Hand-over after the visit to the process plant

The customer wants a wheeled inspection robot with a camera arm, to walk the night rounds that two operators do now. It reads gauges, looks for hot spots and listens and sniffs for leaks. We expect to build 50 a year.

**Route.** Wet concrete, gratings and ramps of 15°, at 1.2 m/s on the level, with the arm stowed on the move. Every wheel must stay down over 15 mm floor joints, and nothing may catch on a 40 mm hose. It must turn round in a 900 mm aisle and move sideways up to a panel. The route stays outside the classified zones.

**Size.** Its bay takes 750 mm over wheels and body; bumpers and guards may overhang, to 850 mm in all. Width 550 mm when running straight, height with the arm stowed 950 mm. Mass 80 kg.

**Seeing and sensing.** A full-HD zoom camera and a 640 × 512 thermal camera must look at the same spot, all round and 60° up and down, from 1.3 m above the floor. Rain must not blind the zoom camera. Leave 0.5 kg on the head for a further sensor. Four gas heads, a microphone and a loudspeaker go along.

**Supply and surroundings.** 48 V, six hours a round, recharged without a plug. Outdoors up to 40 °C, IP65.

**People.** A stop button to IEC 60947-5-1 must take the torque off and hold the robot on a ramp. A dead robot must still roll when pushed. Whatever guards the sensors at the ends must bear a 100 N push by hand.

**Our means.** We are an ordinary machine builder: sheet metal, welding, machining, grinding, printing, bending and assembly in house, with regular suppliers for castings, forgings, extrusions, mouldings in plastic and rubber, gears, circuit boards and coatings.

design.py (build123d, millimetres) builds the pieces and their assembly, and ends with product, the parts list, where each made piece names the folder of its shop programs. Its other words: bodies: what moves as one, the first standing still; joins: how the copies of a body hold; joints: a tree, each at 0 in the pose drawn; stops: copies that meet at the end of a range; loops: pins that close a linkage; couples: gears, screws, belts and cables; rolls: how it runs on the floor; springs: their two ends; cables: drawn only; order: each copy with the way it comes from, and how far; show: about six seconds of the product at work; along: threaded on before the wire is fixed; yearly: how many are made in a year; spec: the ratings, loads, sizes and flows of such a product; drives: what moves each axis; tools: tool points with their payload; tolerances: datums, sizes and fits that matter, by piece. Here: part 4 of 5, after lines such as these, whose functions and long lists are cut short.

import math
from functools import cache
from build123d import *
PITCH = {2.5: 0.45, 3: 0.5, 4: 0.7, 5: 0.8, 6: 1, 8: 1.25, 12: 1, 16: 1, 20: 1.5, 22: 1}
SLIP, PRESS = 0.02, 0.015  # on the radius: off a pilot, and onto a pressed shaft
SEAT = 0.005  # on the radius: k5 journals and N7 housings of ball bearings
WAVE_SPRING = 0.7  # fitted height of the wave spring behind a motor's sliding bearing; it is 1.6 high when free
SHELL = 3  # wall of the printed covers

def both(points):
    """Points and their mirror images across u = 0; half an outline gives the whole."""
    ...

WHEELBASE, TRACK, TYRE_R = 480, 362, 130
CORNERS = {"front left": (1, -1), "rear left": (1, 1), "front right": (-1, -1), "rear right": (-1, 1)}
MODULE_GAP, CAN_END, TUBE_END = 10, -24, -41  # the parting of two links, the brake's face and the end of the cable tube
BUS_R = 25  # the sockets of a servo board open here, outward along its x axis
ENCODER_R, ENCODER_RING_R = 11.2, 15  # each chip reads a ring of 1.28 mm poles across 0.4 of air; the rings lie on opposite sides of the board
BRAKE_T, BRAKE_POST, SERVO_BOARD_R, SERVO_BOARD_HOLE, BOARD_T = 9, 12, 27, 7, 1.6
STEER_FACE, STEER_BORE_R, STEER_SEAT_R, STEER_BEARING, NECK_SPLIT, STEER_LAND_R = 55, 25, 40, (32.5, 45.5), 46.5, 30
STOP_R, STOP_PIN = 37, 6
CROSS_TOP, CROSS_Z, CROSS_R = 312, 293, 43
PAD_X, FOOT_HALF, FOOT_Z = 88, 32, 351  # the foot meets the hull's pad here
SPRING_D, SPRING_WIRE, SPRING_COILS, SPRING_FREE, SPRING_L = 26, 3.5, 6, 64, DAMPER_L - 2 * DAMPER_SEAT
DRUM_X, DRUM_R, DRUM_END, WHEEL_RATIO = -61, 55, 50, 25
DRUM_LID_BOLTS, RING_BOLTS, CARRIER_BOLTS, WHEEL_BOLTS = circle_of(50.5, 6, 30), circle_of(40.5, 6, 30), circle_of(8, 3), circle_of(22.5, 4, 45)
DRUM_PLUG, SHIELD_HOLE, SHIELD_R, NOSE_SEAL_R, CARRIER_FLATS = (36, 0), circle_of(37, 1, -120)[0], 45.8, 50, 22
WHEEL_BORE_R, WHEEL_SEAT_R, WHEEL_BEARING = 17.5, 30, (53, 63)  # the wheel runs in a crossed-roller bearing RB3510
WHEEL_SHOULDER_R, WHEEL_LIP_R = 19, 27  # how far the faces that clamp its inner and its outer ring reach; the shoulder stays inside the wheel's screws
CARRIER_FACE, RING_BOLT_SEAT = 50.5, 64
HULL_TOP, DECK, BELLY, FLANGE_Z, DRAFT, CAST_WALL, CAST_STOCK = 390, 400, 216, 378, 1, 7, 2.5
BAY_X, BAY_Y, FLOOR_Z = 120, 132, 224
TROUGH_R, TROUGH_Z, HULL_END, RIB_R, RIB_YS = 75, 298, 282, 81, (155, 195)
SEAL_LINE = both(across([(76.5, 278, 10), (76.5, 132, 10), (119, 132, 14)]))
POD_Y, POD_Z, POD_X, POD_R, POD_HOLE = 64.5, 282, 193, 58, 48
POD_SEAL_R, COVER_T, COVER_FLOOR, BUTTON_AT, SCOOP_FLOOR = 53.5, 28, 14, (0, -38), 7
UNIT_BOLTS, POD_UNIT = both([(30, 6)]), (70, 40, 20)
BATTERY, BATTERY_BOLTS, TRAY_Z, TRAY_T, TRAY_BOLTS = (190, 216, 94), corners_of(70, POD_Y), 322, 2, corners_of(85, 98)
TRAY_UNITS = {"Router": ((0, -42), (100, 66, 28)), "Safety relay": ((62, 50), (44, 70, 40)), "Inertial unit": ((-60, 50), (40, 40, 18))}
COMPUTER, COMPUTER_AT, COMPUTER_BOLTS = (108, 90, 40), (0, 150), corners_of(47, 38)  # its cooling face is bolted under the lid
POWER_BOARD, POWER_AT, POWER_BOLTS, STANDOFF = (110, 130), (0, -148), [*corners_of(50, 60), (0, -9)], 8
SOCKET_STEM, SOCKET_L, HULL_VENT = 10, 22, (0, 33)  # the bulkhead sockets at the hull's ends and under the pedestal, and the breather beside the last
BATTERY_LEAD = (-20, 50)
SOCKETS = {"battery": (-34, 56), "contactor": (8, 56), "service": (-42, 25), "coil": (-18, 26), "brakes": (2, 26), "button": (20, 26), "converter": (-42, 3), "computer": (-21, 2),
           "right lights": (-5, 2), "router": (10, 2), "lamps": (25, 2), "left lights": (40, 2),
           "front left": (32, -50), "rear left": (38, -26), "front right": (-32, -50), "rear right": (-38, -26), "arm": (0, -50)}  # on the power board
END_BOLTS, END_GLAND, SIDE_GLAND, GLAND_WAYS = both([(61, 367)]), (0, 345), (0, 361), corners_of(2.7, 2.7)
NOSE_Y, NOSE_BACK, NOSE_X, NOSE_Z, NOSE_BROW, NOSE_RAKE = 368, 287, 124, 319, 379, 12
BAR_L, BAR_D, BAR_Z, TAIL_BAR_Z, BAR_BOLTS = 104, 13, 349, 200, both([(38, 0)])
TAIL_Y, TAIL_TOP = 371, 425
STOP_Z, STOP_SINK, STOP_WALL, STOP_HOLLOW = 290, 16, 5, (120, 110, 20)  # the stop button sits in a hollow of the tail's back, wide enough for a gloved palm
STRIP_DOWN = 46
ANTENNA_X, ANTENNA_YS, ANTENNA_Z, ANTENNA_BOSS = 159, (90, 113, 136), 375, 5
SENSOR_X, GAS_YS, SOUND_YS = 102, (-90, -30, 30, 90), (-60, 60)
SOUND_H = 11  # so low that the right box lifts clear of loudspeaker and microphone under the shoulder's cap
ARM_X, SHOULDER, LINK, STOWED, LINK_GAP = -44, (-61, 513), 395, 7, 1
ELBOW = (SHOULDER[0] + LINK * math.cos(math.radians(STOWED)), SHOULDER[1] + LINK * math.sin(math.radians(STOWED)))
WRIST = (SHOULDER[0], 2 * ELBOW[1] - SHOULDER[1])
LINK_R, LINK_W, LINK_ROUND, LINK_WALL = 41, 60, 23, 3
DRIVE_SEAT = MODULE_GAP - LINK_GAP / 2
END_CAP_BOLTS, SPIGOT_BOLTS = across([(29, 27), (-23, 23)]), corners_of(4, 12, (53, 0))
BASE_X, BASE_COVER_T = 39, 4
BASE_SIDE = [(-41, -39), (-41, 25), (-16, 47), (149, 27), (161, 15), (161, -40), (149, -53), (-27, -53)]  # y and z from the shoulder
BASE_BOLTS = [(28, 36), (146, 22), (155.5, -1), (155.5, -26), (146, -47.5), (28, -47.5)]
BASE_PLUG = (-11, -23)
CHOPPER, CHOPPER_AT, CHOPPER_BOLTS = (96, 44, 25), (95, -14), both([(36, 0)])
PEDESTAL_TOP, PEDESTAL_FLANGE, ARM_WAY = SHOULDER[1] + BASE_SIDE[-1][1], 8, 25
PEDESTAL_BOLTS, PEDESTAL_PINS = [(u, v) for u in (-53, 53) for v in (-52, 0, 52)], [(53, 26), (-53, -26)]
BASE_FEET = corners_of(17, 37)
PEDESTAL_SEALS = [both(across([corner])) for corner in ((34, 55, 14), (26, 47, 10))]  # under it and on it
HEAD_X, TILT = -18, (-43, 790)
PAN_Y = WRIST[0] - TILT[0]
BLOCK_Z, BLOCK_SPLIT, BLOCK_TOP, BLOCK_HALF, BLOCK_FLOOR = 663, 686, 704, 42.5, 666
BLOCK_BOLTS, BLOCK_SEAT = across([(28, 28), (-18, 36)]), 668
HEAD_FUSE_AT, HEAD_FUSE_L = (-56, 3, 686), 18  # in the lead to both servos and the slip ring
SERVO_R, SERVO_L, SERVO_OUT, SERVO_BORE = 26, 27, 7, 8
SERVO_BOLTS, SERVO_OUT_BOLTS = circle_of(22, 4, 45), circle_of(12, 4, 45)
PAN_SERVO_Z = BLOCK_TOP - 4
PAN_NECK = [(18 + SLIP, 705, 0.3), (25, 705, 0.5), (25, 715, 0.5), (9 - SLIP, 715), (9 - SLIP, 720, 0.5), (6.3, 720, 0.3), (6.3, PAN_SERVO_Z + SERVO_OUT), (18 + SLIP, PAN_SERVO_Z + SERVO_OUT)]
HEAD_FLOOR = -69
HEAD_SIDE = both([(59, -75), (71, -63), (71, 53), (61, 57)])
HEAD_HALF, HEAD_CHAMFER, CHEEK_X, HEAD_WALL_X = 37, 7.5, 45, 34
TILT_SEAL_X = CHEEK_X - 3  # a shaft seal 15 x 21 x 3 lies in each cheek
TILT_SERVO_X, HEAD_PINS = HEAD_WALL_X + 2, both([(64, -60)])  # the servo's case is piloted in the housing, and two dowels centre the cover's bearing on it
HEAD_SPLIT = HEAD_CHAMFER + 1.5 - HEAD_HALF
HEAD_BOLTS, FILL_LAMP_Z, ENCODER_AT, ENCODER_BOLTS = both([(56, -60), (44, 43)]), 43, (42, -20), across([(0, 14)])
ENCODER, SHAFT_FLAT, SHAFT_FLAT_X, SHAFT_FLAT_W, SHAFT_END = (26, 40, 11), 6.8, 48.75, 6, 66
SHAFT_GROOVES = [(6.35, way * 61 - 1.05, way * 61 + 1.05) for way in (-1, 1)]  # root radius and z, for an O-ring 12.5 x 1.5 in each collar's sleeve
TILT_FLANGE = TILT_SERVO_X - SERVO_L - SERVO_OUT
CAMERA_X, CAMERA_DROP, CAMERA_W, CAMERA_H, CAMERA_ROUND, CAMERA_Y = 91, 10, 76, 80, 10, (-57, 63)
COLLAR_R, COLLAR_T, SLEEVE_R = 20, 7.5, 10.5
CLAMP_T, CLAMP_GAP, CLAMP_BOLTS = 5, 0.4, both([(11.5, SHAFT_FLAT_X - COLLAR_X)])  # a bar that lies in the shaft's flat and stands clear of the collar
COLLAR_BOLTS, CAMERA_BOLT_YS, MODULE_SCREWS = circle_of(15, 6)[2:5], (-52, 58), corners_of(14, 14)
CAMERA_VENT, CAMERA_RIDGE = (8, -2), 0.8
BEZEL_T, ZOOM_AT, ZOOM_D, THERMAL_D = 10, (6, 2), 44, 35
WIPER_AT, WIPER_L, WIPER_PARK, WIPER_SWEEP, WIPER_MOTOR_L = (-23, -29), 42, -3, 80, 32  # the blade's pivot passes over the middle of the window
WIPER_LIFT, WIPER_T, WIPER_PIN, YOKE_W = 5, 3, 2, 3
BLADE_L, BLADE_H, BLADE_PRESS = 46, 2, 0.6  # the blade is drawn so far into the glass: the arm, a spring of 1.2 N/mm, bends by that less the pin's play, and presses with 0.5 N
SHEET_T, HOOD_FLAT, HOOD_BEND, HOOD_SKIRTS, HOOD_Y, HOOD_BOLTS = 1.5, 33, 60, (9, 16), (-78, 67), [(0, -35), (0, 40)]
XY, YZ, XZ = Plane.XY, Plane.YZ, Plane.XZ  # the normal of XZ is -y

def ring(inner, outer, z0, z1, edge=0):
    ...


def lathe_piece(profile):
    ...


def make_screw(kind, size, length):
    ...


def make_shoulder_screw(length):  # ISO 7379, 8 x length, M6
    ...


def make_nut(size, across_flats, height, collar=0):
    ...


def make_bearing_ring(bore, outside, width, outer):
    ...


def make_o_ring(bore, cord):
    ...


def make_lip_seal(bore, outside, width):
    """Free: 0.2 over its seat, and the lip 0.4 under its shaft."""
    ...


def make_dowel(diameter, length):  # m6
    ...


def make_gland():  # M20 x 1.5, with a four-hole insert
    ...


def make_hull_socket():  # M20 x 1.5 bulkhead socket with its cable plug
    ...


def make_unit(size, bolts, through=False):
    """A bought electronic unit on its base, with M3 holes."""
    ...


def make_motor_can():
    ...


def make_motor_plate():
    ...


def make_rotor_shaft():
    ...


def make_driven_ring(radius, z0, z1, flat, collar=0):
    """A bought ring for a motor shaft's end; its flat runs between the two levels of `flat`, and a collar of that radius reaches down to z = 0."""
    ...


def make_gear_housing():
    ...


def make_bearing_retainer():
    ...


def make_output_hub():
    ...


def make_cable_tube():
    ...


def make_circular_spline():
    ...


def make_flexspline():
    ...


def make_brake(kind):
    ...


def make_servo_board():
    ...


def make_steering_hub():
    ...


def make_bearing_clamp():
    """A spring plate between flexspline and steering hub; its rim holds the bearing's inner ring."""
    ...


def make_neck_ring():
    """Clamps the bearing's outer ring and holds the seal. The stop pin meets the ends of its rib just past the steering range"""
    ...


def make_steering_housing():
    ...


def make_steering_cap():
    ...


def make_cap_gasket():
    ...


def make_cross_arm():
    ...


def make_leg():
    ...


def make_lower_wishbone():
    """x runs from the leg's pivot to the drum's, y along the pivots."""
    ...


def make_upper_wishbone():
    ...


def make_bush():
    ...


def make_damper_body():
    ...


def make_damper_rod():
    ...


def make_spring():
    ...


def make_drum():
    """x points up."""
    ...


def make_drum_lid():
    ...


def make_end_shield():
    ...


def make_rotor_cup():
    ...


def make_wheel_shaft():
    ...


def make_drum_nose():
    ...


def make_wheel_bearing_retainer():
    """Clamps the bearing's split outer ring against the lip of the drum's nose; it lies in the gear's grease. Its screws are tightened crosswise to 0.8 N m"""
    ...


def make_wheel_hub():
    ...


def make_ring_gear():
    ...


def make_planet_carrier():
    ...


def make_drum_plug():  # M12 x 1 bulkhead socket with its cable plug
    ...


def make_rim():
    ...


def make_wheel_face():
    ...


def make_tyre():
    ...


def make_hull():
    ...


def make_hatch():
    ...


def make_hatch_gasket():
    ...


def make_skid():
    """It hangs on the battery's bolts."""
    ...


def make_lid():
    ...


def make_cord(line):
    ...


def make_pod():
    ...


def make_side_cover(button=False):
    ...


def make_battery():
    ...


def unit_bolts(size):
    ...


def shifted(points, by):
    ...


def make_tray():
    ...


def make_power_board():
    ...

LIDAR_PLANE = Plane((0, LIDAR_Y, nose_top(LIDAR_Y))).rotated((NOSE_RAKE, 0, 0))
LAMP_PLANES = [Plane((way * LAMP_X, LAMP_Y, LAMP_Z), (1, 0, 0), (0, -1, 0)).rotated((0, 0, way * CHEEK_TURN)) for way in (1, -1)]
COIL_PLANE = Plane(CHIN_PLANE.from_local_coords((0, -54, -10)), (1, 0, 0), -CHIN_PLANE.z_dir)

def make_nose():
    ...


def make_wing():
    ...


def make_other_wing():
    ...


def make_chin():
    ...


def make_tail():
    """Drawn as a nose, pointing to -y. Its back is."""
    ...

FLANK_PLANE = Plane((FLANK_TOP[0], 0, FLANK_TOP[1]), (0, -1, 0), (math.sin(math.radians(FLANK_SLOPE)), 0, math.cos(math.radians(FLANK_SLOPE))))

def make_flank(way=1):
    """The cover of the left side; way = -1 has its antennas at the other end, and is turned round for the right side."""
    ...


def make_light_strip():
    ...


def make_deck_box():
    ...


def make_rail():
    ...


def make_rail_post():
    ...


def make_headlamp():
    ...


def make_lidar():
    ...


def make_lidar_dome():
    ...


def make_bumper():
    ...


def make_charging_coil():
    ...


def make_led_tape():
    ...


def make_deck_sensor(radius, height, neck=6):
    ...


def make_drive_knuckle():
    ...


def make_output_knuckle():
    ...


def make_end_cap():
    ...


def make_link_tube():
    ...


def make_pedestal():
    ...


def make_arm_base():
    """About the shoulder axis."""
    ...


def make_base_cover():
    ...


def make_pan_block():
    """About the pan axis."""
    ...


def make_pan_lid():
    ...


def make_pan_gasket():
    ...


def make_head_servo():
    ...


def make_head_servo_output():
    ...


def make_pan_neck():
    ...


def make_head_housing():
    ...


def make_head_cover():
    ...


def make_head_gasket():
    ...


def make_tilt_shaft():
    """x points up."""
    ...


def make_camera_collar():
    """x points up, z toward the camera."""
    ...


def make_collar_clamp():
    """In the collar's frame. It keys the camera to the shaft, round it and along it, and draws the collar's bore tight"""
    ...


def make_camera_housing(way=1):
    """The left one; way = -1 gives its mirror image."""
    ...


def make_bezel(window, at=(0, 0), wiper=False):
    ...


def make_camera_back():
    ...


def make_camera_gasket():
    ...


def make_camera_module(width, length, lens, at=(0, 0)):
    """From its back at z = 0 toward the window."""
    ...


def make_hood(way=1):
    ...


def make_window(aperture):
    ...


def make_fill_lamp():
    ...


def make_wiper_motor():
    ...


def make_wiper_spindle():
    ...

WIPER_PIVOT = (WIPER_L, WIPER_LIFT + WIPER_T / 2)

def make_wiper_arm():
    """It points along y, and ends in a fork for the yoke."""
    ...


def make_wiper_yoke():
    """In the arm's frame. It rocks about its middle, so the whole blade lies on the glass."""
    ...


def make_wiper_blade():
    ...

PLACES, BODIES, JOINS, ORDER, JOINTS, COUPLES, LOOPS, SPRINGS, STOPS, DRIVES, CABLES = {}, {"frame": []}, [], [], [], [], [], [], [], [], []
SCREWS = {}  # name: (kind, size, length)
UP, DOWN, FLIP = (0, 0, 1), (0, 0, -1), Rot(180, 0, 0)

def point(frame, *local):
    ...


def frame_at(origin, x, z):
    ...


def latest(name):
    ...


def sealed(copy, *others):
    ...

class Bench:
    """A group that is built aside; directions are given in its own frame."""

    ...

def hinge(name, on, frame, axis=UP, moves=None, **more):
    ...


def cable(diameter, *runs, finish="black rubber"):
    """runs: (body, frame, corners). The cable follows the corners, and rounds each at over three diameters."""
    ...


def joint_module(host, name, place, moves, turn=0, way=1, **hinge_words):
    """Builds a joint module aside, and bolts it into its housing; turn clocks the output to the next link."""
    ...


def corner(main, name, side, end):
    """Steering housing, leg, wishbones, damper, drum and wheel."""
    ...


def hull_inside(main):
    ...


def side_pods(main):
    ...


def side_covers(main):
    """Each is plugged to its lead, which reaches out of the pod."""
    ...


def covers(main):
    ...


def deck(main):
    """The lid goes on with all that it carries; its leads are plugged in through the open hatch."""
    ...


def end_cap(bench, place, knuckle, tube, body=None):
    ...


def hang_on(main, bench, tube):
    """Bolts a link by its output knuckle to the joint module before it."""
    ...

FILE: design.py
def arm(main):
    slope, half = math.radians(STOWED), LINK_GAP / 2
    frames = {"lower link": frame_at((ARM_X - half, *SHOULDER), (0, math.cos(slope), math.sin(slope)), (-1, 0, 0)),
              "upper link": frame_at((ARM_X + half, *ELBOW), (0, -math.cos(slope), math.sin(slope)), (1, 0, 0)),
              "wrist": frame_at((ARM_X - half, *WRIST), UP, (-1, 0, 0))}
    base = main.aside("arm base")
    shoulder = Pos(0, *SHOULDER)
    base.put("Arm base", shoulder)
    stand = base.aside("pedestal")
    pedestal = stand.put("Pedestal")
    stand.put("Pedestal seal", Pos(0, 0, DECK), DOWN, 20)
    stand.put("Base seal", Pos(0, 0, PEDESTAL_TOP) * FLIP, travel=20)
    stand.several("Dowel 5x14", [Pos(*pin, DECK - 6) for pin in PEDESTAL_PINS], DOWN, pressed_in=pedestal)
    base.take(stand, DOWN)
    base.screws("Cap", 6, 20, PEDESTAL_TOP - 8, BASE_FEET, -1)
    main.take(base)
    main.screws("Cap", 6, 16, DECK + PEDESTAL_FLANGE, PEDESTAL_BOLTS, wall="Lid")
    boards = [joint_module(main, "shoulder", frame_at((ARM_X + MODULE_GAP, *SHOULDER), (0, 1, 0), (-1, 0, 0)), "lower link", -STOWED, -1, range=[0, 100], after={"elbow": 60})]
    floor = shoulder * YZ.offset(ARM_X + half + 8).location * Pos(*CHOPPER_AT)
    main.put("Brake chopper", floor, (1, 0, 0))
    main.screws("Cap", 3, 30, CHOPPER[2], CHOPPER_BOLTS, plane=floor)
    main.put("Breather plug", shoulder * XZ.offset(-BASE_SIDE[0][0]).location * Pos(*BASE_PLUG), (0, -1, 0), 30)
    lid = shoulder * YZ.offset(BASE_X).location
    sealed(main.put("Base cover", lid, (1, 0, 0)), "Arm base")
    main.screws("Button", 3, 10, BASE_COVER_T, BASE_BOLTS, plane=lid)
    far = Pos(LINK, 0) * Rot(0, 0, 180)
    for body, joint, moves, turn, way, limits in (("lower link", "elbow", "upper link", 2 * STOWED, -1, [0, 165]), ("upper link", "wrist pitch", "wrist", STOWED - 90, -1, [-20, 160])):
        link = main.aside(body, frames[body], body)
        tube = link.put("Link tube")
        link.put("Output knuckle", way=(-1, 0, 0), travel=60, join=(tube, "glue"))
        link.put("Drive knuckle", far, (1, 0, 0), 60, join=(tube, "glue"))
        link.screws("Flush", 3, 8, LINK_W, SPIGOT_BOLTS + [(LINK - u, v) for u, v in SPIGOT_BOLTS])
        boards.append(joint_module(link, joint, far * Pos(0, 0, DRIVE_SEAT) * FLIP, moves, -turn, way, range=limits, **({"after": {"shoulder": 45, "elbow": 90}} if moves == "wrist" else {})))
        end_cap(link, far, "Drive knuckle", "Link tube")
        hang_on(main, link, "Link tube")
    wrist = main.aside("wrist", frames["wrist"], "wrist")
    knuckle = wrist.put("Output knuckle")
    pan = frames["wrist"].inverse() * Pos(HEAD_X, WRIST[0])
    wrist.put("Pan block", pan, (1, 0, 0), 60, join=(knuckle, "glue"))
    wrist.screws("Flush", 3, 8, LINK_W, SPIGOT_BOLTS)
    wrist.put("Head fuse", pan * Pos(*HEAD_FUSE_AT) * Rot(0, 90, 0), (1, 0, 0), 60)
    wrist.put("Pan gasket", pan * Pos(0, 0, BLOCK_SPLIT), (1, 0, 0))
    top = main.aside("head", body="wrist")
    head(top)
    wrist.take(top, (1, 0, 0))
    wrist.screws("Cap", 3, 25, BLOCK_SEAT, BLOCK_BOLTS, -1, pan)
    hang_on(main, wrist, "Pan block")
    return frames, boards


def camera(main, head, way):
    kind = "Zoom" if way > 0 else "Thermal"
    bench = main.aside(kind.lower() + " camera", head * Pos(way * CAMERA_X, 0, -CAMERA_DROP), "cameras")
    bench.put(kind + " housing")
    hub = frame_at((-way * (CAMERA_W / 2 + COLLAR_T), 0, CAMERA_DROP), UP, (way, 0, 0))
    sealed(bench.put("Camera collar", hub, (-way, 0, 0), 40), kind + " housing")
    bench.screws("Flush", 3, 12, 0, COLLAR_BOLTS, -1, hub, wall=kind + " housing")
    face = XZ.offset(-CAMERA_Y[0]).location
    front = bench.aside("front", face)
    bezel = front.put(kind + " bezel")
    front.put("Camera gasket", Location(), DOWN, 20)
    front.put(kind + " window", Pos(*(ZOOM_AT if way > 0 else (0, 0)), BEZEL_T - 6), DOWN, join=(bezel, "glue"))
    if way > 0:
        parked = Pos(*WIPER_AT) * Rot(0, 0, -WIPER_PARK)
        front.put("Wiper seal", Pos(*WIPER_AT, 2.65), DOWN, 20)
        motor, spindle = front.unit([("Wiper motor", Pos(*WIPER_AT, 2), None), ("Wiper spindle", parked * Pos(0, 0, 2), "wiper")], DOWN)
        JOINS.append([motor, bezel, "glue"])
        sweep_ = front.aside("wiper", parked * Pos(0, 0, BEZEL_T), "wiper")
        lever = sweep_.put("Wiper arm", join=(spindle, "glue"))
        yoke = sweep_.put("Wiper yoke", way=DOWN, travel=20, body="wiper yoke")
        pin = YZ.location * Pos(*WIPER_PIVOT)
        sweep_.put("Dowel 2x8", pin * Pos(0, 0, -4), (1, 0, 0), 20, join=(lever, "glue"))
        sweep_.put("Wiper blade", Pos(0, WIPER_L, -BLADE_PRESS), DOWN, 20, "wiper yoke", (yoke, "glue"))
        hinge("wiper yoke", "wiper", sweep_.frame * pin, range=[-0.5, 0.5], holds_by="load")  # the glass sets it level
        front.take(sweep_)
        hinge("wiper", "cameras", front.frame * parked, DOWN, range=[0, WIPER_SWEEP])
        DRIVES.append({"joint": "wiper", "by": [motor, spindle], "rated": 0.1, "peak": 0.3, "speed": 180})
    bench.take(front, (0, -1, 0))
    rear = frame_at((0, CAMERA_Y[1], 0), (-1, 0, 0), (0, 1, 0))
    back = bench.aside("back", rear)
    back.put("Camera back")
    back.put("Camera gasket", Location(), DOWN, 20)
    back.put(kind + " module", Rot(0, 180, 0), DOWN)
    back.screws("Flush", 3, 10, 4, MODULE_SCREWS, wall="Camera back")
    bench.take(back, (0, 1, 0))
    for up in (-1, 1):
        bench.screws("Flush", 3, 8, up * CAMERA_H / 2, [(0, y) for y in CAMERA_BOLT_YS], up, wall=kind + " housing")
    bench.put("Breather plug", Pos(way * CAMERA_VENT[0], CAMERA_VENT[1], -CAMERA_H / 2) * FLIP, DOWN, 30)
    main.put("Collar seal", head * YZ.location * Pos(0, 0, way * sum(SHAFT_GROOVES[1][1:]) / 2), (way, 0, 0), 20, "cameras")
    main.take(bench, (way, 0, 0))
    main.put("Collar clamp", bench.frame * hub, travel=100, body="cameras")
    main.screws("Cap", 3, 12, SHAFT_FLAT + CLAMP_T, CLAMP_BOLTS, plane=bench.frame * hub * YZ.location, body="cameras")
    main.put(kind + " hood", bench.frame * Pos(0, 0, CAMERA_H / 2), body="cameras")
    main.screws("Button", 3, 5, CAMERA_H / 2 + SHEET_T, HOOD_BOLTS, plane=bench.frame, body="cameras", wall=kind + " housing")


def head(main):
    """Built and tried on the bench, from the pan block's lid up."""
    pan, middle = Pos(HEAD_X, WRIST[0]), Pos(HEAD_X, *TILT)
    main.put("Pan lid", pan)
    servo = main.unit([("Head servo", pan * Pos(0, 0, PAN_SERVO_Z), None), ("Head servo output", pan * Pos(0, 0, PAN_SERVO_Z), "head")], DOWN)
    sealed(servo[0], "Pan lid")
    main.screws("Flush", 3, 10, BLOCK_TOP, SERVO_BOLTS, plane=pan)
    neck = main.put("Pan neck", pan, body="head")
    main.put("Slip ring", pan * Pos(0, 0, PAN_NECK[4][1]), body="head", join=(neck, "glue"))
    hinge("pan", "wrist", pan * Pos(0, 0, BLOCK_TOP), moves="head", range=[-180, 180])
    DRIVES.append({"joint": "pan", "by": servo, "rated": 5, "peak": 11, "speed": 30})
    housing = main.put("Head housing", middle, body="head")
    sealed(neck, "Head servo output", "Head housing")
    main.screws("Cap", 3, 20, TILT[1] + HEAD_FLOOR, SERVO_OUT_BOLTS, plane=pan, body="head")
    main.put("Access plug", pan * Pos(0, 0, TILT[1] + HEAD_SIDE[3][1]), travel=30, body="head", join=(housing, "press"))
    main.put("Fill lamp", middle * XZ.offset(HEAD_SIDE[1][0]).location * Pos(0, FILL_LAMP_Z), (0, -1, 0), 30, "head", (housing, "glue"))
    cross = middle * YZ.location
    drive = cross * Pos(0, 0, TILT_SERVO_X - SERVO_L) * FLIP
    servo = main.unit([("Head servo", drive, "head"), ("Head servo output", drive, "cameras")], (-1, 0, 0))
    main.screws("Flush", 3, 16, CHEEK_X, SERVO_BOLTS, plane=cross, body="head", wall="Head housing")
    board = cross * Pos(*ENCODER_AT, HEAD_WALL_X) * FLIP
    main.put("Video encoder", board, (-1, 0, 0), body="head")
    main.screws("Cap", 3, 16, ENCODER[2], ENCODER_BOLTS, plane=board, body="head")
    shaft = main.put("Tilt shaft", middle * frame_at((0, 0, 0), UP, (1, 0, 0)), (-1, 0, 0), body="cameras")
    main.screws("Cap", 3, 10, TILT_FLANGE - 5, SERVO_OUT_BOLTS, -1, cross, "cameras")
    main.several("Dowel 4x10", [cross * Pos(*pin, HEAD_SPLIT - 4) for pin in HEAD_PINS], (-1, 0, 0), body="head", pressed_in=housing)
    main.put("Head gasket", cross * Pos(0, 0, HEAD_SPLIT), (-1, 0, 0), body="head")
    cover = main.aside("head cover", middle, "head")
    right = cover.bearing(6802, -TILT_SEAL_X, cover.put("Head cover"), "cameras", (1, 0, 0), YZ.location)
    main.take(cover, (-1, 0, 0))
    main.screws("Cap", 3, 12, -HEAD_WALL_X, HEAD_BOLTS, -1, cross, "head")
    JOINS.append([right, shaft, "press"])
    for way, cheek in ((1, housing), (-1, latest("Head cover"))):
        main.put("Tilt seal", middle * frame_at((way * TILT_SEAL_X, 0, 0), UP, (way, 0, 0)), (way, 0, 0), 30, "head", (cheek, "press"))
    hinge("tilt", "head", middle, (-1, 0, 0), "cameras", range=[-90, 90])
    DRIVES.append({"joint": "tilt", "by": servo, "rated": 5, "peak": 11, "speed": 40})
    for way in (1, -1):
        camera(main, middle, way)


def build_up():
    main = Bench("", Location(), "frame")
    main.put("Hull")
    for way in (-1, 1):
        main.put("Hull socket", frame_at((0, way * HULL_END, END_GLAND[1]), (1, 0, 0), (0, way, 0)), (0, way, 0), 40)
        main.put("Gland", frame_at((way * BAY_X, *SIDE_GLAND), (0, 1, 0), (way, 0, 0)), (way, 0, 0), 40)
    side_pods(main)
    wheels = [corner(main, name, *at) for name, at in CORNERS.items()]
    hull_inside(main)
    deck(main)
    side_covers(main)
    covers(main)
    arm_cables(*arm(main))
    for place in PLACES["Antenna base"]:
        main.put("Antenna", place, travel=60)
    head_cables()
    hull_cables()
    cover_cables()
    groups = {step["group"]: step for step in ORDER}

    def expanded(steps):
        return [s for step in steps for s in ([{"group": step["put"][0][1:], "steps": expanded(groups[step["put"][0][1:]]["steps"])}] if step["put"][0][0] == "@" else []) + [step]]

    ORDER[:] = expanded(main.steps)
    return wheels


# ======== Cables
WORLD, BOARD_TOP = Location(), BRAKE_POST + BOARD_T
BLUE = "blue plastic"


def wire(diameter, *corners, **more):
    cable(diameter, ("frame", WORLD, corners), **more)


def socket(name, level):
    """From a socket of the power board up to a level."""
    x, y = shifted([SOCKETS[name]], POWER_AT)[0]
    return [(x, y, TRAY_Z + TRAY_T + STANDOFF + BOARD_T), (x, y, level)]


def upright(spot, *levels):
    return [(*spot, z) for z in levels]


def top_of(unit):
    return TRAY_Z + TRAY_T + TRAY_UNITS[unit][1][2]


def corner_cables(name, frame, board, leg, drum):
    """The harness forks in the steering housing, so the wheel's current passes no plug of the steering's board."""
    side, end = CORNERS[name]
    axle, lying, over = end * WHEELBASE / 2, BOARD_TOP + 2.5, BOARD_TOP + 11
    inside = [*socket(name, 368), (side * 60, 60, 376), (side * 60, 190, 376), (side * 30, axle - 12, FOOT_Z)] if end > 0 else [*socket(name, 368), (side * 10, axle + 16, 368), (side * 22, axle - 4, FOOT_Z)]
    cable(5, ("frame", WORLD, [*inside, (side * 52, axle, FOOT_Z)]), ("frame", frame, [(-57, 0, FOOT_Z)]), ("frame", board, [(57, 0, lying), (BUS_R, 0, lying)]))
    plug = TYRE_R + DRUM_PLUG[0]
    cable(4, ("frame", board, [(57, 0, -12), (57, 4.5, 0), (57, 4.5, over), (-1.5, 0, over)]),
          (leg, frame, [*upright((0, 0), CROSS_TOP + 12, CROSS_Z + 3), (-27, 0, CROSS_Z + 3), (-44, 3, 285), (-58, 18, 276), (-80, 18, 264), (-92, 0, 236)]), (drum, frame, [(-92, 0, plug), (DRUM_X - 18, 0, plug)]))

def arm_cables(frames, boards):
    """Power with CAN, which forks to each board, and Ethernet beside it."""
    bodies, links = ["frame", *frames], list(frames.values())
    chopper, lying, through, plug = ARM_X + LINK_GAP / 2 + 8 + CHOPPER[2], BOARD_TOP + 1.75, BOARD_TOP + 7.9, DECK + SOCKET_L
    wire(4, *socket("arm", 376), (-3, -70, 372), *upright((-3, 0), 372, DECK - SOCKET_STEM))
    wire(3, (6, -22, top_of("Router")), (6, -22, 364), *upright((4, 0), 376, DECK - SOCKET_STEM), finish=BLUE)
    wire(4, *upright((-2, 0), plug, 498), (10, 36, 498), (chopper, 36, 498))
    feed = [("frame", WORLD, [(chopper, 62, 505)]), ("frame", boards[0], [(123, -8, lying)])]
    video = [("frame", WORLD, upright((5, 0), plug, 485))]
    for before, body, board, link in zip(bodies, bodies[1:], boards, links):
        cable(3.5, *feed, (before, board, [(45, 2, lying), (BUS_R, 2, lying)]))
        power = [(before, board, [(41, 2, lying), (32, 1.8, through), (-1.5, 1.8, through)])]
        video.append((before, board, [(40, -3, through), (-1.5, -1.8, through)]))
        mouths = [point(link.inverse() * board, *runs[-1][2][-1]) for runs in (power, video)]
        for runs, (x, y, _), other in zip((power, video), mouths, mouths[::-1]):
            runs.append((body, link, [(x, y, 53), (36, math.copysign(3, y - other[1]), 53)]))
        feed = power
    pan, (x, y, z) = Pos(HEAD_X, WRIST[0]), HEAD_FUSE_AT
    cable(3.5, *feed, ("wrist", pan, [(-78.5, y, z), (x, y, z)]))
    cable(2, ("wrist", pan, [(x + HEAD_FUSE_L, y, z), (-SERVO_R, y, z)]))
    cable(3, *video, ("wrist", pan, [(-78.5, -y, 668.5), (2, -y, 668.5), (2, -y, PAN_NECK[4][1] - 24)]), finish=BLUE)
    cable(2, ("wrist", pan, [(0, y / 3 * SERVO_BORE, 684), (0, y / 2, 684), (0, y / 2, PAN_NECK[4][1] - 24)]))


def head_cables():
    middle, face = Pos(HEAD_X, *TILT), HEAD_WALL_X - ENCODER[2]
    cable(4, ("head", middle, [*upright((0, PAN_Y), HEAD_FLOOR + 0.5, -46), (0, 38, -24), (face, 38, -24)]))
    cable(2, ("head", middle, [(28, 29, -14), (28, 21.9, -14)]))
    cable(2, ("head", middle, [(face, 34, -6), (12, 34, -6), (12, 34, 32), (0, -50, 32), (0, 8 - HEAD_SIDE[1][0], FILL_LAMP_Z)]))
    for x, y, end in ((-19, 42, CAMERA_X + ZOOM_AT[0] - 25), (-25, 50, 20 - CAMERA_X)):  # a wide loop over the shaft takes up the tilt
        cable(2.5, ("head", middle, [(face, y, -10), (x, y, -10), (x, y - 6, 28), (x, 0, 28)]), ("cameras", middle, [(x, 0, 0), (end, 0, 0)]))
    motor = CAMERA_X + WIPER_AT[0], WIPER_AT[1] - CAMERA_DROP
    cable(1.5, ("cameras", middle, [(76, -7, ZOOM_AT[1] - 24 - CAMERA_DROP), (76, -7, motor[1]), (motor[0], -21, motor[1]), (motor[0], CAMERA_Y[0] - 2 + WIPER_MOTOR_L, motor[1])]))


def hull_cables():
    front, side = COMPUTER_AT[1] - COMPUTER[1] / 2, COMPUTER[0] / 2
    wire(8, *upright(BATTERY_LEAD, FLOOR_Z + BATTERY[2], 360), *socket("battery", 360)[::-1], finish="red plastic")
    wire(7, *socket("contactor", 358), (52, -10, 358), (52, 15, 358), finish="red plastic")
    wire(3, *socket("brakes", 366), *upright((70, 24), 374, top_of("Safety relay")), finish="yellow plastic")
    wire(5, *socket("computer", 382), (-21, front, 382))
    wire(3, *socket("router", 370), *upright((14, -66), 370, top_of("Router")))
    wire(4, *upright((22, -30), top_of("Router"), 383), (22, front, 383), finish=BLUE)
    wire(3, *upright((48, 70), top_of("Safety relay"), 378), (40, front, 378))
    wire(3, *upright((-50, 60), top_of("Inertial unit"), 356), (-40, front, 356))
    unit, wall, level = POD_X + COVER_FLOOR - POD_UNIT[2], 105, POD_Z + UNIT_BOLTS[0][1]
    fitting, scoop = POD_X + SCOOP_FLOOR - 30, POD_Z + BUTTON_AT[1]
    wire(4, (-unit, -POD_Y, level), *upright((-wall, -POD_Y), level, 354), *socket("converter", 362)[::-1])
    wire(3, (fitting, -POD_Y, scoop), *upright((wall, -POD_Y), scoop, 354), *socket("button", 358)[::-1])
    wire(4, (-fitting, POD_Y, scoop), *upright((-wall, POD_Y), scoop, 340), (-84, 10, 332), (-70, -90, 332), *socket("service", 354)[::-1])
    wire(3, (unit, POD_Y + 10, level), *upright((wall, POD_Y + 10), level, 356), (side, 112, 356))
    stem, under = HULL_TOP - 2, 378
    for y, later in zip(GAS_YS, GAS_YS[1:]):
        wire(2.5, *upright((SENSOR_X, y + 1.5), stem, under), *upright((SENSOR_X, later - 1.5), under, stem))
    wire(2.5, *upright((SENSOR_X, GAS_YS[-1] + 1.5), stem, level), (unit, GAS_YS[-1] + 1.5, level))
    for y, x in zip(SOUND_YS, (-32, -48)):
        wire(2.5, *upright((-SENSOR_X, y), stem, under), (x, front - 12, under - 8), (x, front, under - 8))


def cover_cables():
    """The leads of nose and tail end in the plug of a hull socket; those of the flanks pass the ways of a gland, and are plugged at antenna and tape."""
    way, inner, outer = GLAND_WAYS[0][0], HULL_END - SOCKET_STEM, HULL_END + SOCKET_L
    high, low, mouth = END_GLAND[1] + way, END_GLAND[1] - way, outer + 13
    lamps = [[tuple(plane.from_local_coords((0, v, z))) for z in (-36, -24)] for plane in LAMP_PLANES for v in (-1, -7)]
    wire(3, *upright((30, -68), top_of("Router"), 382), (10, -215, 382), (way, -252, high), (way, -inner, high), finish=BLUE)
    wire(3, (way, -outer, high), (way, -mouth - 2, high), tuple(LIDAR_PLANE.from_local_coords((way, 4, -31))), finish=BLUE)
    wire(3, *socket("lamps", 360), (-way, -225, 356), (-way, -250, high), (-way, -inner, high))
    wire(3, (-way, -outer, high), (-way, -mouth + 4, high), *lamps[2])
    wire(2.5, *lamps[3][::-1], (-50, -330, 334), (50, -330, 334), *lamps[1])
    wire(4, *socket("coil", 356), (-14, -215, 352), (-way, -245, low), (-way, -inner, low))
    wire(4, (-way, -outer, low), *upright((-way, -mouth), low, 276), tuple(COIL_PLANE.from_local_coords((-way, 0, 10))))
    wire(2.5, (74, 15, low), (74, -105, low), (59, -120, low), (59, -205, low), (way, -245, low), (way, -inner, low))
    wire(2.5, (way, -outer, low), (way, -338, low), (0, -355, BAR_Z), (0, 3 - NOSE_Y, BAR_Z))
    for diameter, x, z in ((4, way, high), (2.5, -way, low)):
        wire(diameter, (61, 85, z), (61, 205, z - 6), (x, 245, z), (x, inner, z))
    stem = TAIL_Y - STOP_SINK - 38  # the inner end of the stop button
    wire(4, (way, outer, high), (way, outer + 21, high), (way, stem - 22, STOP_Z), (way, stem, STOP_Z))
    wire(2.5, (-way, outer, low), (-way, mouth, low), *upright((-25, 332), 315, 225), (0, 345, TAIL_BAR_Z), (0, TAIL_Y - 3, TAIL_BAR_Z))
    high, low, router = SIDE_GLAND[1] + way, SIDE_GLAND[1] - way, TRAY_UNITS["Router"][1][0] / 2
    for side, name in ((1, "left lights"), (-1, "right lights")):
        for y, u, z, lane, outside, under in zip(ANTENNA_YS, (way, way, -way), (low, high, high), (0, 2, 1), (148, 153, 158), (356, 352, 348)):
            inside, outside = side * (92 - 5 * lane), side * outside
            wire(2.5, (side * router, 5 * lane - 60, 346), (inside, 5 * lane - 60, 346), (inside, u, z), (outside, u, z), (outside, 40, under), *upright((side * ANTENNA_X, y), under, ANTENNA_Z + 28))
        turn = Rot(0, 0, 90 - 90 * side)
        ends = [point(turn * FLANK_PLANE.location, u * side, STRIP_DOWN + 3.5, -SHELL - 1) for u in (33, -33)]
        wire(2, *socket(name, 368), (side * 98, -70, 368), (side * 100, -way, low), (side * 172, -way, low), ends[0])
        wire(1.2, *ends, finish="red plastic")


def copies(name, piece):
    return [place * piece for place in PLACES[name]]


def fasteners(name):
    return copies(name, make_screw(*SCREWS[name]))


WHEELS = build_up()

if __name__ == "__main__":
    assembly = Compound(children=[
        *copies("Hull", make_hull()),  # Hull
        *copies("Lid", make_lid()),  # Lid
        *copies("Hatch", make_hatch()),  # Hatch
        *copies("Skid", make_skid()),  # Skid
        *copies("Pod", make_pod()),  # Pod
        *copies("Side cover", make_side_cover()),  # Side cover
        *copies("Button cover", make_side_cover(button=True)),  # Button cover
        *copies("Tray", make_tray()),  # Tray
        *copies("Power board", make_power_board()),  # Power board
        *copies("Deck box", make_deck_box()),  # Deck box
        *copies("Nose", make_nose()),  # Nose
        *copies("Chin", make_chin()),  # Chin
        *copies("Tail", make_tail()),  # Tail
        *copies("Wing", make_wing()),  # Wing
        *copies("Other wing", make_other_wing()),  # Other wing
        *copies("Left flank", make_flank()),  # Left flank
        *copies("Right flank", make_flank(-1)),  # Right flank
        *copies("Light strip", make_light_strip()),  # Light strip
        *copies("Guard rail", make_rail()),  # Guard rail
        *copies("Rail post", make_rail_post()),  # Rail post
        *copies("Motor can", make_motor_can()),  # Motor can
        *copies("Motor plate", make_motor_plate()),  # Motor plate
        *copies("Rotor shaft", make_rotor_shaft()),  # Rotor shaft
        *copies("Gear housing", make_gear_housing()),  # Gear housing
        *copies("Bearing retainer", make_bearing_retainer()),  # Bearing retainer
        *copies("Output hub", make_output_hub()),  # Output hub
        *copies("Cable tube", make_cable_tube()),  # Cable tube
        *copies("Servo board", make_servo_board()),  # Servo board
        *copies("Steering housing", make_steering_housing()),  # Steering housing
        *copies("Steering hub", make_steering_hub()),  # Steering hub
        *copies("Bearing clamp", make_bearing_clamp()),  # Bearing clamp
        *copies("Neck ring", make_neck_ring()),  # Neck ring
        *copies("Steering cap", make_steering_cap()),  # Steering cap
        *copies("Cross arm", make_cross_arm()),  # Cross arm
        *copies("Leg", make_leg()),  # Leg
        *copies("Lower wishbone", make_lower_wishbone()),  # Lower wishbone
        *copies("Upper wishbone", make_upper_wishbone()),  # Upper wishbone
        *copies("Hub drum", make_drum()),  # Hub drum
        *copies("Drum lid", make_drum_lid()),  # Drum lid
        *copies("End shield", make_end_shield()),  # End shield
        *copies("Rotor cup", make_rotor_cup()),  # Rotor cup
        *copies("Wheel shaft", make_wheel_shaft()),  # Wheel shaft
        *copies("Drum nose", make_drum_nose()),  # Drum nose
        *copies("Wheel bearing retainer", make_wheel_bearing_retainer()),  # Wheel bearing retainer
        *copies("Wheel hub", make_wheel_hub()),  # Wheel hub
        *copies("Rim", make_rim()),  # Rim
        *copies("Wheel face", make_wheel_face()),  # Wheel face
        *copies("Tyre", make_tyre()),  # Tyre
        *copies("Pedestal", make_pedestal()),  # Pedestal
        *copies("Arm base", make_arm_base()),  # Arm base
        *copies("Base cover", make_base_cover()),  # Base cover
        *copies("Link tube", make_link_tube()),  # Link tube
        *copies("Drive knuckle", make_drive_knuckle()),  # Drive knuckle
        *copies("Output knuckle", make_output_knuckle()),  # Output knuckle
        *copies("End cap", make_end_cap()),  # End cap
        *copies("Pan block", make_pan_block()),  # Pan block
        *copies("Pan lid", make_pan_lid()),  # Pan lid
        *copies("Pan neck", make_pan_neck()),  # Pan neck
        *copies("Head housing", make_head_housing()),  # Head housing
        *copies("Head cover", make_head_cover()),  # Head cover
        *copies("Tilt shaft", make_tilt_shaft()),  # Tilt shaft
        *copies("Camera collar", make_camera_collar()),  # Camera collar
        *copies("Collar clamp", make_collar_clamp()),  # Collar clamp
        *copies("Zoom housing", make_camera_housing()),  # Zoom housing
        *copies("Thermal housing", make_camera_housing(-1)),  # Thermal housing
        *copies("Zoom bezel", make_bezel(ZOOM_D, ZOOM_AT, wiper=True)),  # Zoom bezel
        *copies("Thermal bezel", make_bezel(THERMAL_D)),  # Thermal bezel
        *copies("Camera back", make_camera_back()),  # Camera back
        *copies("Zoom hood", make_hood()),  # Zoom hood
        *copies("Thermal hood", make_hood(-1)),  # Thermal hood
        *copies("Cap gasket", make_cap_gasket()),  # Cap gasket
        *copies("Hatch gasket", make_hatch_gasket()),  # Hatch gasket
        *copies("Pan gasket", make_pan_gasket()),  # Pan gasket
        *copies("Head gasket", make_head_gasket()),  # Head gasket
        *copies("Camera gasket", make_camera_gasket()),  # Camera gasket
        *copies("Wiper arm", make_wiper_arm()),  # Wiper arm
        *copies("Wiper yoke", make_wiper_yoke()),  # Wiper yoke
        *copies("Wiper blade", make_wiper_blade()),  # Wiper blade
        *copies("Joint stator", lathe_piece(ring(15.5, 25, -16, 4, 0.3))),  # Joint stator
        *copies("Joint rotor", lathe_piece(ring(10, 15, -14, 1, 0.3))),  # Joint rotor
        *copies("Wave generator", make_driven_ring(24.5, 10, 17, (11, 16.5))),  # Wave generator
        *copies("Flexspline", make_flexspline()),  # Flexspline
        *copies("Circular spline", make_circular_spline()),  # Circular spline
        *copies("Crossed roller outer", lathe_piece(ring(21.7, 27.5 - SEAT, 30, 40, 0.3))),  # Crossed roller outer
        *copies("Crossed roller inner", lathe_piece(ring(15, 21.3, 30, 40, 0.3))),  # Crossed roller inner
        *copies("Steering bearing outer", lathe_piece(ring(32.2, STEER_SEAT_R - SEAT, *STEER_BEARING, 0.5))),  # Steering bearing outer
        *copies("Steering bearing inner", lathe_piece(ring(STEER_BORE_R, 31.8, *STEER_BEARING, 0.5))),  # Steering bearing inner
        *copies("Steering seal", make_lip_seal(60, 68, 4)),  # Steering seal
        *copies("Output seal", make_lip_seal(45, 52, 4)),  # Output seal
        *copies("Hub seal", make_lip_seal(55, 63, 5)),  # Hub seal
        *copies("Joint brake", make_brake("Joint")),  # Joint brake
        *copies("Joint brake rotor", make_driven_ring(11.7, 1, BRAKE_T, (1.5, BRAKE_T - 0.5), collar=9.5)),  # Joint brake rotor
        *copies("Wheel brake", make_brake("Wheel")),  # Wheel brake
        *copies("Wheel brake rotor", make_driven_ring(11.7, 1, BRAKE_T, (1.5, BRAKE_T - 0.5))),  # Wheel brake rotor
        *copies("Motor encoder ring", lathe_piece(ring(8, ENCODER_RING_R, BRAKE_T + 0.3, BRAKE_POST - 1.3))),  # Motor encoder ring
        *copies("Output encoder ring", lathe_piece(ring(6 + SLIP, ENCODER_RING_R, 0, 2.1))),  # Output encoder ring
        *copies("Bearing 6802 outer", make_bearing_ring(15, 24, 5, True)),  # Bearing 6802 outer
        *copies("Bearing 6802 inner", make_bearing_ring(15, 24, 5, False)),  # Bearing 6802 inner
        *copies("Bearing 6803 outer", make_bearing_ring(17, 26, 5, True)),  # Bearing 6803 outer
        *copies("Bearing 6803 inner", make_bearing_ring(17, 26, 5, False)),  # Bearing 6803 inner
        *copies("Wheel bearing outer", lathe_piece(ring(23.6, WHEEL_SEAT_R - SEAT, *WHEEL_BEARING, 0.5))),  # Wheel bearing outer
        *copies("Wheel bearing inner", lathe_piece(ring(WHEEL_BORE_R, 23.2, *WHEEL_BEARING, 0.5))),  # Wheel bearing inner
        *copies("Bearing spacer", lathe_piece(ring(WHEEL_BORE_R + 0.05, WHEEL_SHOULDER_R + 0.4, 0, WHEEL_BEARING[0] - CARRIER_FACE))),  # Bearing spacer
        *copies("Bearing spring", lathe_piece(ring(10.8, 12.9, 0, WAVE_SPRING))),  # Bearing spring
        *copies("Wheel stator", lathe_piece(ring(33, 45, 15, 33, 0.3))),  # Wheel stator
        *copies("Wheel rotor", lathe_piece(ring(29.5, 32.5, 17, 32, 0.3))),  # Wheel rotor
        *copies("Sun pinion", lathe_piece([(0, 30), (3 + PRESS, 30, 0.3), (3 + PRESS, 40.5), (3.3, 40.5), (3.3, 46.5), (0, 46.5)])),  # Sun pinion
        *copies("Ring gear", make_ring_gear()),  # Ring gear
        *copies("Planet carrier", make_planet_carrier()),  # Planet carrier
        *copies("Drum seal", make_o_ring(89, 2)),  # Drum seal
        *copies("Foot seal", make_o_ring(18, 2)),  # Foot seal
        *copies("Pod seal", make_o_ring(105, 2)),  # Pod seal
        *copies("Lid seal", make_cord(SEAL_LINE)),  # Lid seal
        *copies("Pedestal seal", make_cord(PEDESTAL_SEALS[0])),  # Pedestal seal
        *copies("Base seal", make_cord(PEDESTAL_SEALS[1])),  # Base seal
        *copies("Nose seal", make_o_ring(98, 2)),  # Nose seal
        *copies("Link seal", make_o_ring(72, 3)),  # Link seal
        *copies("Collar seal", make_o_ring(12.5, 1.5)),  # Collar seal
        *copies("Wiper seal", make_o_ring(3, 1)),  # Wiper seal
        *copies("Tilt seal", make_lip_seal(15, 21, 3)),  # Tilt seal
        *copies("Cable seal", lathe_piece(ring(2, 6.6, 0, 7, 0.4))),  # Cable seal
        *copies("Sealing washer M6", lathe_piece(ring(3.35, 5.5, 0, 1))),  # Sealing washer M6
        *copies("Sealing washer M8", lathe_piece(ring(4.35, 7, 0, 1))),  # Sealing washer M8
        *copies("Drum plug", make_drum_plug()),  # Drum plug
        *copies("Pivot bush", make_bush()),  # Pivot bush
        *copies("Shoulder screw 8x40", make_shoulder_screw(40)),  # Shoulder screw 8x40
        *copies("Shoulder screw 8x55", make_shoulder_screw(55)),  # Shoulder screw 8x55
        *copies("Lock nut M6", make_nut(6, 10, 5.2, 1.8)),  # Lock nut M6
        *copies("Damper body", make_damper_body()),  # Damper body
        *copies("Damper rod", make_damper_rod()),  # Damper rod
        *copies("Damper spring", make_spring()),  # Damper spring
        *copies("Stop pin", make_dowel(STOP_PIN, 20)),  # Stop pin
        *copies("Dowel 6x16", make_dowel(6, 16)),  # Dowel 6x16
        *copies("Dowel 5x14", make_dowel(5, 14)),  # Dowel 5x14
        *copies("Dowel 5x10", make_dowel(5, 10)),  # Dowel 5x10
        *copies("Dowel 4x10", make_dowel(4, 10)),  # Dowel 4x10
        *copies("Dowel 2x8", make_dowel(WIPER_PIN, 8)),  # Dowel 2x8
        *copies("Stand-off M3x10", lathe_piece(ring(1.5, 2.1, 0, TRAY_T + STANDOFF))),  # Stand-off M3x10
        *copies("Gland", make_gland()),  # Gland
        *copies("Hull socket", make_hull_socket()),  # Hull socket
        *copies("Battery", make_battery()),  # Battery
        *copies("Computer", make_unit(COMPUTER, COMPUTER_BOLTS, through=True)),  # Computer
        *copies("Router", make_unit(TRAY_UNITS["Router"][1], unit_bolts(TRAY_UNITS["Router"][1]))),  # Router
        *copies("Safety relay", make_unit(TRAY_UNITS["Safety relay"][1], unit_bolts(TRAY_UNITS["Safety relay"][1]))),  # Safety relay
        *copies("Inertial unit", make_unit(TRAY_UNITS["Inertial unit"][1], unit_bolts(TRAY_UNITS["Inertial unit"][1]))),  # Inertial unit
        *copies("Converter", make_unit(POD_UNIT, both([(UNIT_BOLTS[0][0], 0)]), through=True)),  # Converter
        *copies("Safety barrier", make_unit(POD_UNIT, both([(UNIT_BOLTS[0][0], 0)]), through=True)),  # Safety barrier
        *copies("Service port", lathe_piece([(0, -30), (7, -30), (7, -14), (8, -14), (8, 0), (11, 0), (11, 10, 1), (0, 10)])),  # Service port
        *copies("Brake chopper", make_unit(CHOPPER, CHOPPER_BOLTS, through=True)),  # Brake chopper
        *copies("Video encoder", make_unit(ENCODER, ENCODER_BOLTS, through=True)),  # Video encoder
        *copies("Power button", lathe_piece([(0, -30), (7, -30), (7, -14), (8, -14), (8, 0), (11, 0), (11, 7, 1.5), (0, 7)])),  # Power button
        *copies("Stop button", lathe_piece([(0, -38), (10, -38), (10, -14), (11, -14), (11, 0), (13, 0), (13, 3), (10, 4), (10, 9), (17, 15), (17, 19, 1.5), (0, 21)])),  # Stop button
        *copies("Stop button nut", make_nut(22, 27, 5)),  # Stop button nut
        *copies("Headlamp", make_headlamp()),  # Headlamp
        *copies("Lidar", make_lidar()),  # Lidar
        *copies("Lidar dome", make_lidar_dome()),  # Lidar dome
        *copies("Bumper", make_bumper()),  # Bumper
        *copies("Charging coil", make_charging_coil()),  # Charging coil
        *copies("LED tape", make_led_tape()),  # LED tape
        *copies("Antenna base", lathe_piece([(1.5, -10), (6, -10), (6, 0), (7.5, 0), (7.5, 36), (4, 36), (4, 26), (1.5, 26)])),  # Antenna base
        *copies("Antenna nut", make_nut(12, 15, 3)),  # Antenna nut
        *copies("Antenna", lathe_piece([(0, 28), (4, 28), (4, 36), (8.5, 36), (8.5, 165), (9.3, 165), (9.3, 176, 0.5), (0, 176)])),  # Antenna
        *copies("Gas sensor", make_deck_sensor(16, 42)),  # Gas sensor
        *copies("Loudspeaker", make_deck_sensor(21, SOUND_H, 2)),  # Loudspeaker
        *copies("Microphone", make_deck_sensor(11, SOUND_H, 2)),  # Microphone
        *copies("Breather plug", lathe_piece([(0, -5), (6, -5), (6, 0), (9, 0), (9, 3, 1), (0, 3)])),  # Breather plug
        *copies("Head servo", make_head_servo()),  # Head servo
        *copies("Head servo output", make_head_servo_output()),  # Head servo output
        *copies("Slip ring", lathe_piece([(0, -24), (6.25, -24), (6.25, 0), (8, 0), (8, 1.5), (0, 1.5)])),  # Slip ring
        *copies("Head fuse", lathe_piece(ring(0, 3.5, 0, HEAD_FUSE_L, 1))),  # Head fuse
        *copies("Grommet", lathe_piece([(3.6, 10), (5.8, 10, 0.4), (5.8, 11), (5, 11), (5, 14), (6, 14), (6, 14.8, 0.4), (3.6, 14.8)])),  # Grommet
        *copies("Access plug", lathe_piece([(0, -4), (16.4, -4, 0.8), (16.4, 0), (17.5, 0), (17.5, 0.8, 0.4), (0, 0.8)])),  # Access plug
        *copies("Fill lamp", make_fill_lamp()),  # Fill lamp
        *copies("Zoom window", make_window(ZOOM_D)),  # Zoom window
        *copies("Thermal window", make_window(THERMAL_D)),  # Thermal window
        *copies("Zoom module", make_camera_module(50, 90, 40, ZOOM_AT)),  # Zoom module
        *copies("Thermal module", make_camera_module(40, 70, 34)),  # Thermal module
        *copies("Wiper motor", make_wiper_motor()),  # Wiper motor
        *copies("Wiper spindle", make_wiper_spindle()),  # Wiper spindle
        *fasteners("Button screw M3x5"),  # Button screw M3x5
        *fasteners("Button screw M3x8"),  # Button screw M3x8
        *fasteners("Button screw M3x10"),  # Button screw M3x10
        *fasteners("Button screw M4x8"),  # Button screw M4x8
        *fasteners("Button screw M4x10"),  # Button screw M4x10
        *fasteners("Button screw M6x25"),  # Button screw M6x25
        *fasteners("Cap screw M2.5x20"),  # Cap screw M2.5x20
        *fasteners("Cap screw M3x10"),  # Cap screw M3x10
        *fasteners("Cap screw M3x12"),  # Cap screw M3x12
        *fasteners("Cap screw M3x16"),  # Cap screw M3x16
        *fasteners("Cap screw M3x20"),  # Cap screw M3x20
        *fasteners("Cap screw M3x25"),  # Cap screw M3x25
        *fasteners("Cap screw M3x30"),  # Cap screw M3x30
        *fasteners("Cap screw M3x45"),  # Cap screw M3x45
        *fasteners("Cap screw M3x50"),  # Cap screw M3x50
        *fasteners("Cap screw M4x12"),  # Cap screw M4x12
        *fasteners("Cap screw M4x16"),  # Cap screw M4x16
        *fasteners("Cap screw M4x30"),  # Cap screw M4x30
        *fasteners("Cap screw M5x12"),  # Cap screw M5x12
        *fasteners("Cap screw M5x16"),  # Cap screw M5x16
        *fasteners("Cap screw M5x20"),  # Cap screw M5x20
        *fasteners("Cap screw M5x25"),  # Cap screw M5x25
        *fasteners("Cap screw M5x100"),  # Cap screw M5x100
        *fasteners("Cap screw M6x16"),  # Cap screw M6x16
        *fasteners("Cap screw M6x20"),  # Cap screw M6x20
        *fasteners("Cap screw M8x30"),  # Cap screw M8x30
        *fasteners("Flush screw M3x8"),  # Flush screw M3x8
        *fasteners("Flush screw M3x10"),  # Flush screw M3x10
        *fasteners("Flush screw M3x12"),  # Flush screw M3x12
        *fasteners("Flush screw M3x16"),  # Flush screw M3x16
        *fasteners("Flush screw M3x45"),  # Flush screw M3x45
        *fasteners("Flush screw M6x12"),  # Flush screw M6x12
        *fasteners("Tapping screw ST2.9x9.5"),  # Tapping screw ST2.9x9.5
    ])

ALU, SHEET_ALU, STEEL, STAINLESS, NYLON = "aluminium 6061-T6", "aluminium 5052-H32", "alloy steel 42CrMo4", "stainless steel 304", "PA12"
DARK, BLACK, GREY, SILVER, BRIGHT, BARE = "#3d3d3f paint", "#222224 paint", "#8f9092 paint", "#c9cacc paint", "aluminium", "aluminium"
GREEN, BOARD = "#10e868 plastic", "green plastic"
JOINT_MOTOR = "frameless brushless motor 50 x 20, 48 V 180 W, 0.5 N m"
WHEEL_MOTOR = "frameless brushless motor 90 x 18, 48 V 200 W, 0.7 N m"
REDUCER = "strain wave reducer component set, size 20, 160:1, high torque"
PLANETARY = "stepped planetary reducer component set 90, 25:1"
ROLLER = "crossed roller bearing RB3010, 30 x 55 x 10"
STEER_ROLLER = "crossed roller bearing RB5013, 50 x 80 x 13"
WHEEL_ROLLER = "sealed crossed roller bearing RB3510UU, 35 x 60 x 10"
JOINT_BRAKE = "spring-applied brake 52 x 9, 48 V 6 W, 1.1 N m"
WHEEL_BRAKE = "spring-applied brake 44 x 9, 48 V 4 W, 0.7 N m"
DAMPER = f"coil-over damper 84 between eyes, spring {SPRING_WIRE} x {SPRING_D} x {SPRING_FREE} free, {SPRING_COILS} coils, 22 N/mm"
HEAD_SERVO = "sealed hollow strain wave servo actuator 52, 100:1, 48 V 20 W, with driver and absolute encoder"
WIPER_MOTOR = "N20 gear servo 12 V 1 W, 30 rpm, with reversing driver and absolute encoder on its output, serial bus"
LIDAR = "sealed 3D dome lidar 12 V 6.5 W"
STANDARD = {"Cap": "ISO4762 M", "Button": "ISO7380 M", "Flush": "ISO10642 M", "Tapping": "TAPPING "}
TENSILE = [("Cap", 5, 12), ("Cap", 5, 25), ("Cap", 3, 25), ("Cap", 3, 50), ("Flush", 3, 45), ("Flush", 3, 12), ("Cap", 4, 12)]  # the joints' screws; the others are A2-70


def made(material, finish):
    return {"material": material, "finish": finish}


def bought(name, finish, grams=None, **more):
    return {"bought": name, "finish": finish, **({"grams": grams} if grams else {}), **more}


def screw(kind, size, length):
    """Every machine screw is fitted with a medium thread locker; only those in a sealed wall have a join for it"""
    name = f"{STANDARD[kind]}{size}x{length}"
    if (kind, size, length) not in TENSILE:
        return bought(name, "stainless steel")
    return bought(name + " 10.9", "zinc steel") if kind == "Flush" else bought(name + " 12.9 black zinc flake", "blackened steel")


def threads(size, spots, z0, z1, male=False):
    return [{"male": male, "d": size, "pitch": PITCH[size], "from": [*spot, z0], "to": [*spot, z1]} for spot in spots]


def with_folders(pieces):
    return {name: piece if "bought" in piece else {"folder": name.lower().replace(" ", "_"), **piece} for name, piece in pieces.items()}


def steering(angle):
    """All four wheels turned; `angle` is a function of the corner."""
    return {name + " steer": angle(*at) for name, at in CORNERS.items()}


product = {
    "name": "Wheeled inspection robot with camera arm",
    "yearly": 50,
    "pieces": with_folders({
        "Hull": made("aluminium A356", DARK),
        "Lid": made(ALU, DARK),
        "Hatch": made(SHEET_ALU, DARK),
        "Skid": made(ALU, DARK),
        "Pod": made(ALU, DARK),
        "Side cover": made(ALU, DARK),
        "Button cover": made(ALU, DARK),
        "Tray": made(SHEET_ALU, BARE),
        "Power board": made("FR4", BOARD),
        "Deck box": made(SHEET_ALU, DARK),
        "Nose": made(NYLON, DARK),
        "Chin": made(NYLON, DARK),
        "Tail": made(NYLON, DARK),
        "Wing": made(NYLON, DARK),
        "Other wing": made(NYLON, DARK),
        "Left flank": made(NYLON, DARK),
        "Right flank": made(NYLON, DARK),
        "Light strip": made("acrylic", GREEN),
        "Guard rail": made(STAINLESS, DARK),
        "Rail post": made(STAINLESS, DARK),
        "Motor can": made(ALU, BARE),
        "Motor plate": made(ALU, BARE),
        "Rotor shaft": made(STEEL, "steel"),
        "Gear housing": made(ALU, BARE),
        "Bearing retainer": made("stainless steel 303", "stainless steel"),
        "Output hub": made(STEEL, "nickel"),
        "Cable tube": made(ALU, BARE),
        "Servo board": made("FR4", BOARD),
        "Steering housing": made(ALU, DARK),
        "Steering hub": made(STEEL, "nickel"),
        "Bearing clamp": made("stainless spring steel 301", "stainless steel"),
        "Neck ring": made(STEEL, DARK),
        "Steering cap": made(ALU, DARK),
        "Cross arm": made(ALU, DARK),
        "Leg": made(ALU, DARK),
        "Lower wishbone": made(ALU, DARK),
        "Upper wishbone": made(ALU, DARK),
        "Hub drum": made(ALU, DARK),
        "Drum lid": made(ALU, DARK),
        "End shield": made(ALU, BARE),
        "Rotor cup": made(ALU, BARE),
        "Wheel shaft": made(STEEL, "steel"),
        "Drum nose": made(ALU, DARK),
        "Wheel hub": made(STEEL, "nickel"),
        "Rim": made(ALU, DARK),
        "Wheel face": made(ALU, BRIGHT),
        "Tyre": made("rubber NR", "black rubber"),  # an antistatic compound, which earths the robot
        "Pedestal": made(ALU, DARK),
        "Arm base": made(ALU, GREY),
        "Base cover": made(ALU, GREY),
        "Link tube": made("aluminium 6063-T6", GREY),
        "Drive knuckle": made(ALU, GREY),
        "Output knuckle": made(ALU, GREY),
        "End cap": made(ALU, SILVER),
        "Pan block": made(ALU, GREY),
        "Pan lid": made(ALU, GREY),
        "Pan neck": made(ALU, BRIGHT),
        "Head housing": made(ALU, SILVER),
        "Head cover": made(ALU, SILVER),
        "Tilt shaft": made("stainless steel 303", "stainless steel"),
        "Camera collar": made(ALU, BRIGHT),
        "Collar clamp": made("stainless steel 303", "stainless steel"),
        "Zoom housing": made(ALU, SILVER),
        "Thermal housing": made(ALU, SILVER),
        "Zoom bezel": made(ALU, BLACK),
        "Thermal bezel": made(ALU, BLACK),
        "Camera back": made(ALU, SILVER),
        "Zoom hood": made(SHEET_ALU, SILVER),
        "Thermal hood": made(SHEET_ALU, SILVER),
        "Cap gasket": made("rubber NBR", "black rubber"),
        "Hatch gasket": made("rubber NBR", "black rubber"),
        "Pan gasket": made("rubber NBR", "black rubber"),
        "Head gasket": made("rubber NBR", "black rubber"),
        "Camera gasket": made("foam", "black rubber"),  # closed-cell EPDM
        "Wiper arm": made(NYLON, BLACK),
        "Wiper yoke": made(NYLON, "black plastic"),
        "Wiper blade": made("rubber EPDM", "black rubber"),
        "Wheel bearing retainer": made(STEEL, "steel"),
        "Joint stator": bought(JOINT_MOTOR, "copper", 135),
        "Joint rotor": bought(JOINT_MOTOR, "steel", 42),

        "Wave generator": bought(REDUCER, "steel", 85),
        "Flexspline": bought(REDUCER, "steel", 50),
        "Circular spline": bought(REDUCER, "steel", 120),
        "Crossed roller outer": bought(ROLLER, "steel", 65),
        "Crossed roller inner": bought(ROLLER, "steel", 55),
        "Steering bearing outer": bought(STEER_ROLLER, "steel", 155),
        "Steering bearing inner": bought(STEER_ROLLER, "steel", 115),
        "Steering seal": bought("rotary shaft seal 60 x 68 x 4, NBR", "black rubber", 6, material="rubber NBR"),
        "Output seal": bought("rotary shaft seal 45 x 52 x 4, NBR", "black rubber", 4, material="rubber NBR"),
        "Hub seal": bought("rotary shaft seal 55 x 63 x 5, NBR", "black rubber", 7, material="rubber NBR"),
        "Joint brake": bought(JOINT_BRAKE, "steel", 110),
        "Joint brake rotor": bought(JOINT_BRAKE, "blackened steel", 14),
        "Wheel brake": bought(WHEEL_BRAKE, "steel", 70),
        "Wheel brake rotor": bought(WHEEL_BRAKE, "blackened steel", 14),
        "Motor encoder ring": bought("two-track nonius magnet ring, 32 and 31 pole pairs, on a steel back, 16 x 30 x 1.4", "blackened steel", 4),
        "Output encoder ring": bought("two-track nonius magnet ring, 32 and 31 pole pairs, on a steel back, 12 x 30 x 2.1", "blackened steel", 8),
        "Bearing 6802 outer": bought("BEARING 6802", "steel"),
        "Bearing 6802 inner": bought("BEARING 6802", "steel"),
        "Bearing 6803 outer": bought("BEARING 6803", "steel"),
        "Bearing 6803 inner": bought("BEARING 6803", "steel"),
        "Wheel bearing outer": bought(WHEEL_ROLLER, "steel", 77),
        "Wheel bearing inner": bought(WHEEL_ROLLER, "steel", 53),
        "Bearing spacer": bought("ground spacer ring 35.1 x 38.8 x 2.5", "steel", 4.2),
        "Bearing spring": bought("bearing preload wave spring 21.6 x 25.8, 1.6 high when free, 25 N at 0.7", "steel", 0.3, material="spring steel"),
        "Wheel stator": bought(WHEEL_MOTOR, "copper", 300),
        "Wheel rotor": bought(WHEEL_MOTOR, "steel", 65),
        "Sun pinion": bought(PLANETARY, "steel", 5),
        "Ring gear": bought(PLANETARY, "steel", 175),
        "Planet carrier": bought(PLANETARY, "steel", 155, threads=threads(5, CARRIER_BOLTS, 56.4, 48)),
        "Drum seal": bought("ORING 89x2", "black rubber"),
        "Foot seal": bought("ORING 18x2", "black rubber"),
        "Pod seal": bought("ORING 105x2", "black rubber"),
        "Lid seal": bought("endless sealing cord 3 x 1530, NBR", "black rubber", 13, material="rubber NBR"),
        "Pedestal seal": bought("endless sealing cord 3 x 332, NBR", "black rubber", 3, material="rubber NBR"),
        "Base seal": bought("endless sealing cord 3 x 275, NBR", "black rubber", 2, material="rubber NBR"),
        "Nose seal": bought("ORING 98x2", "black rubber"),
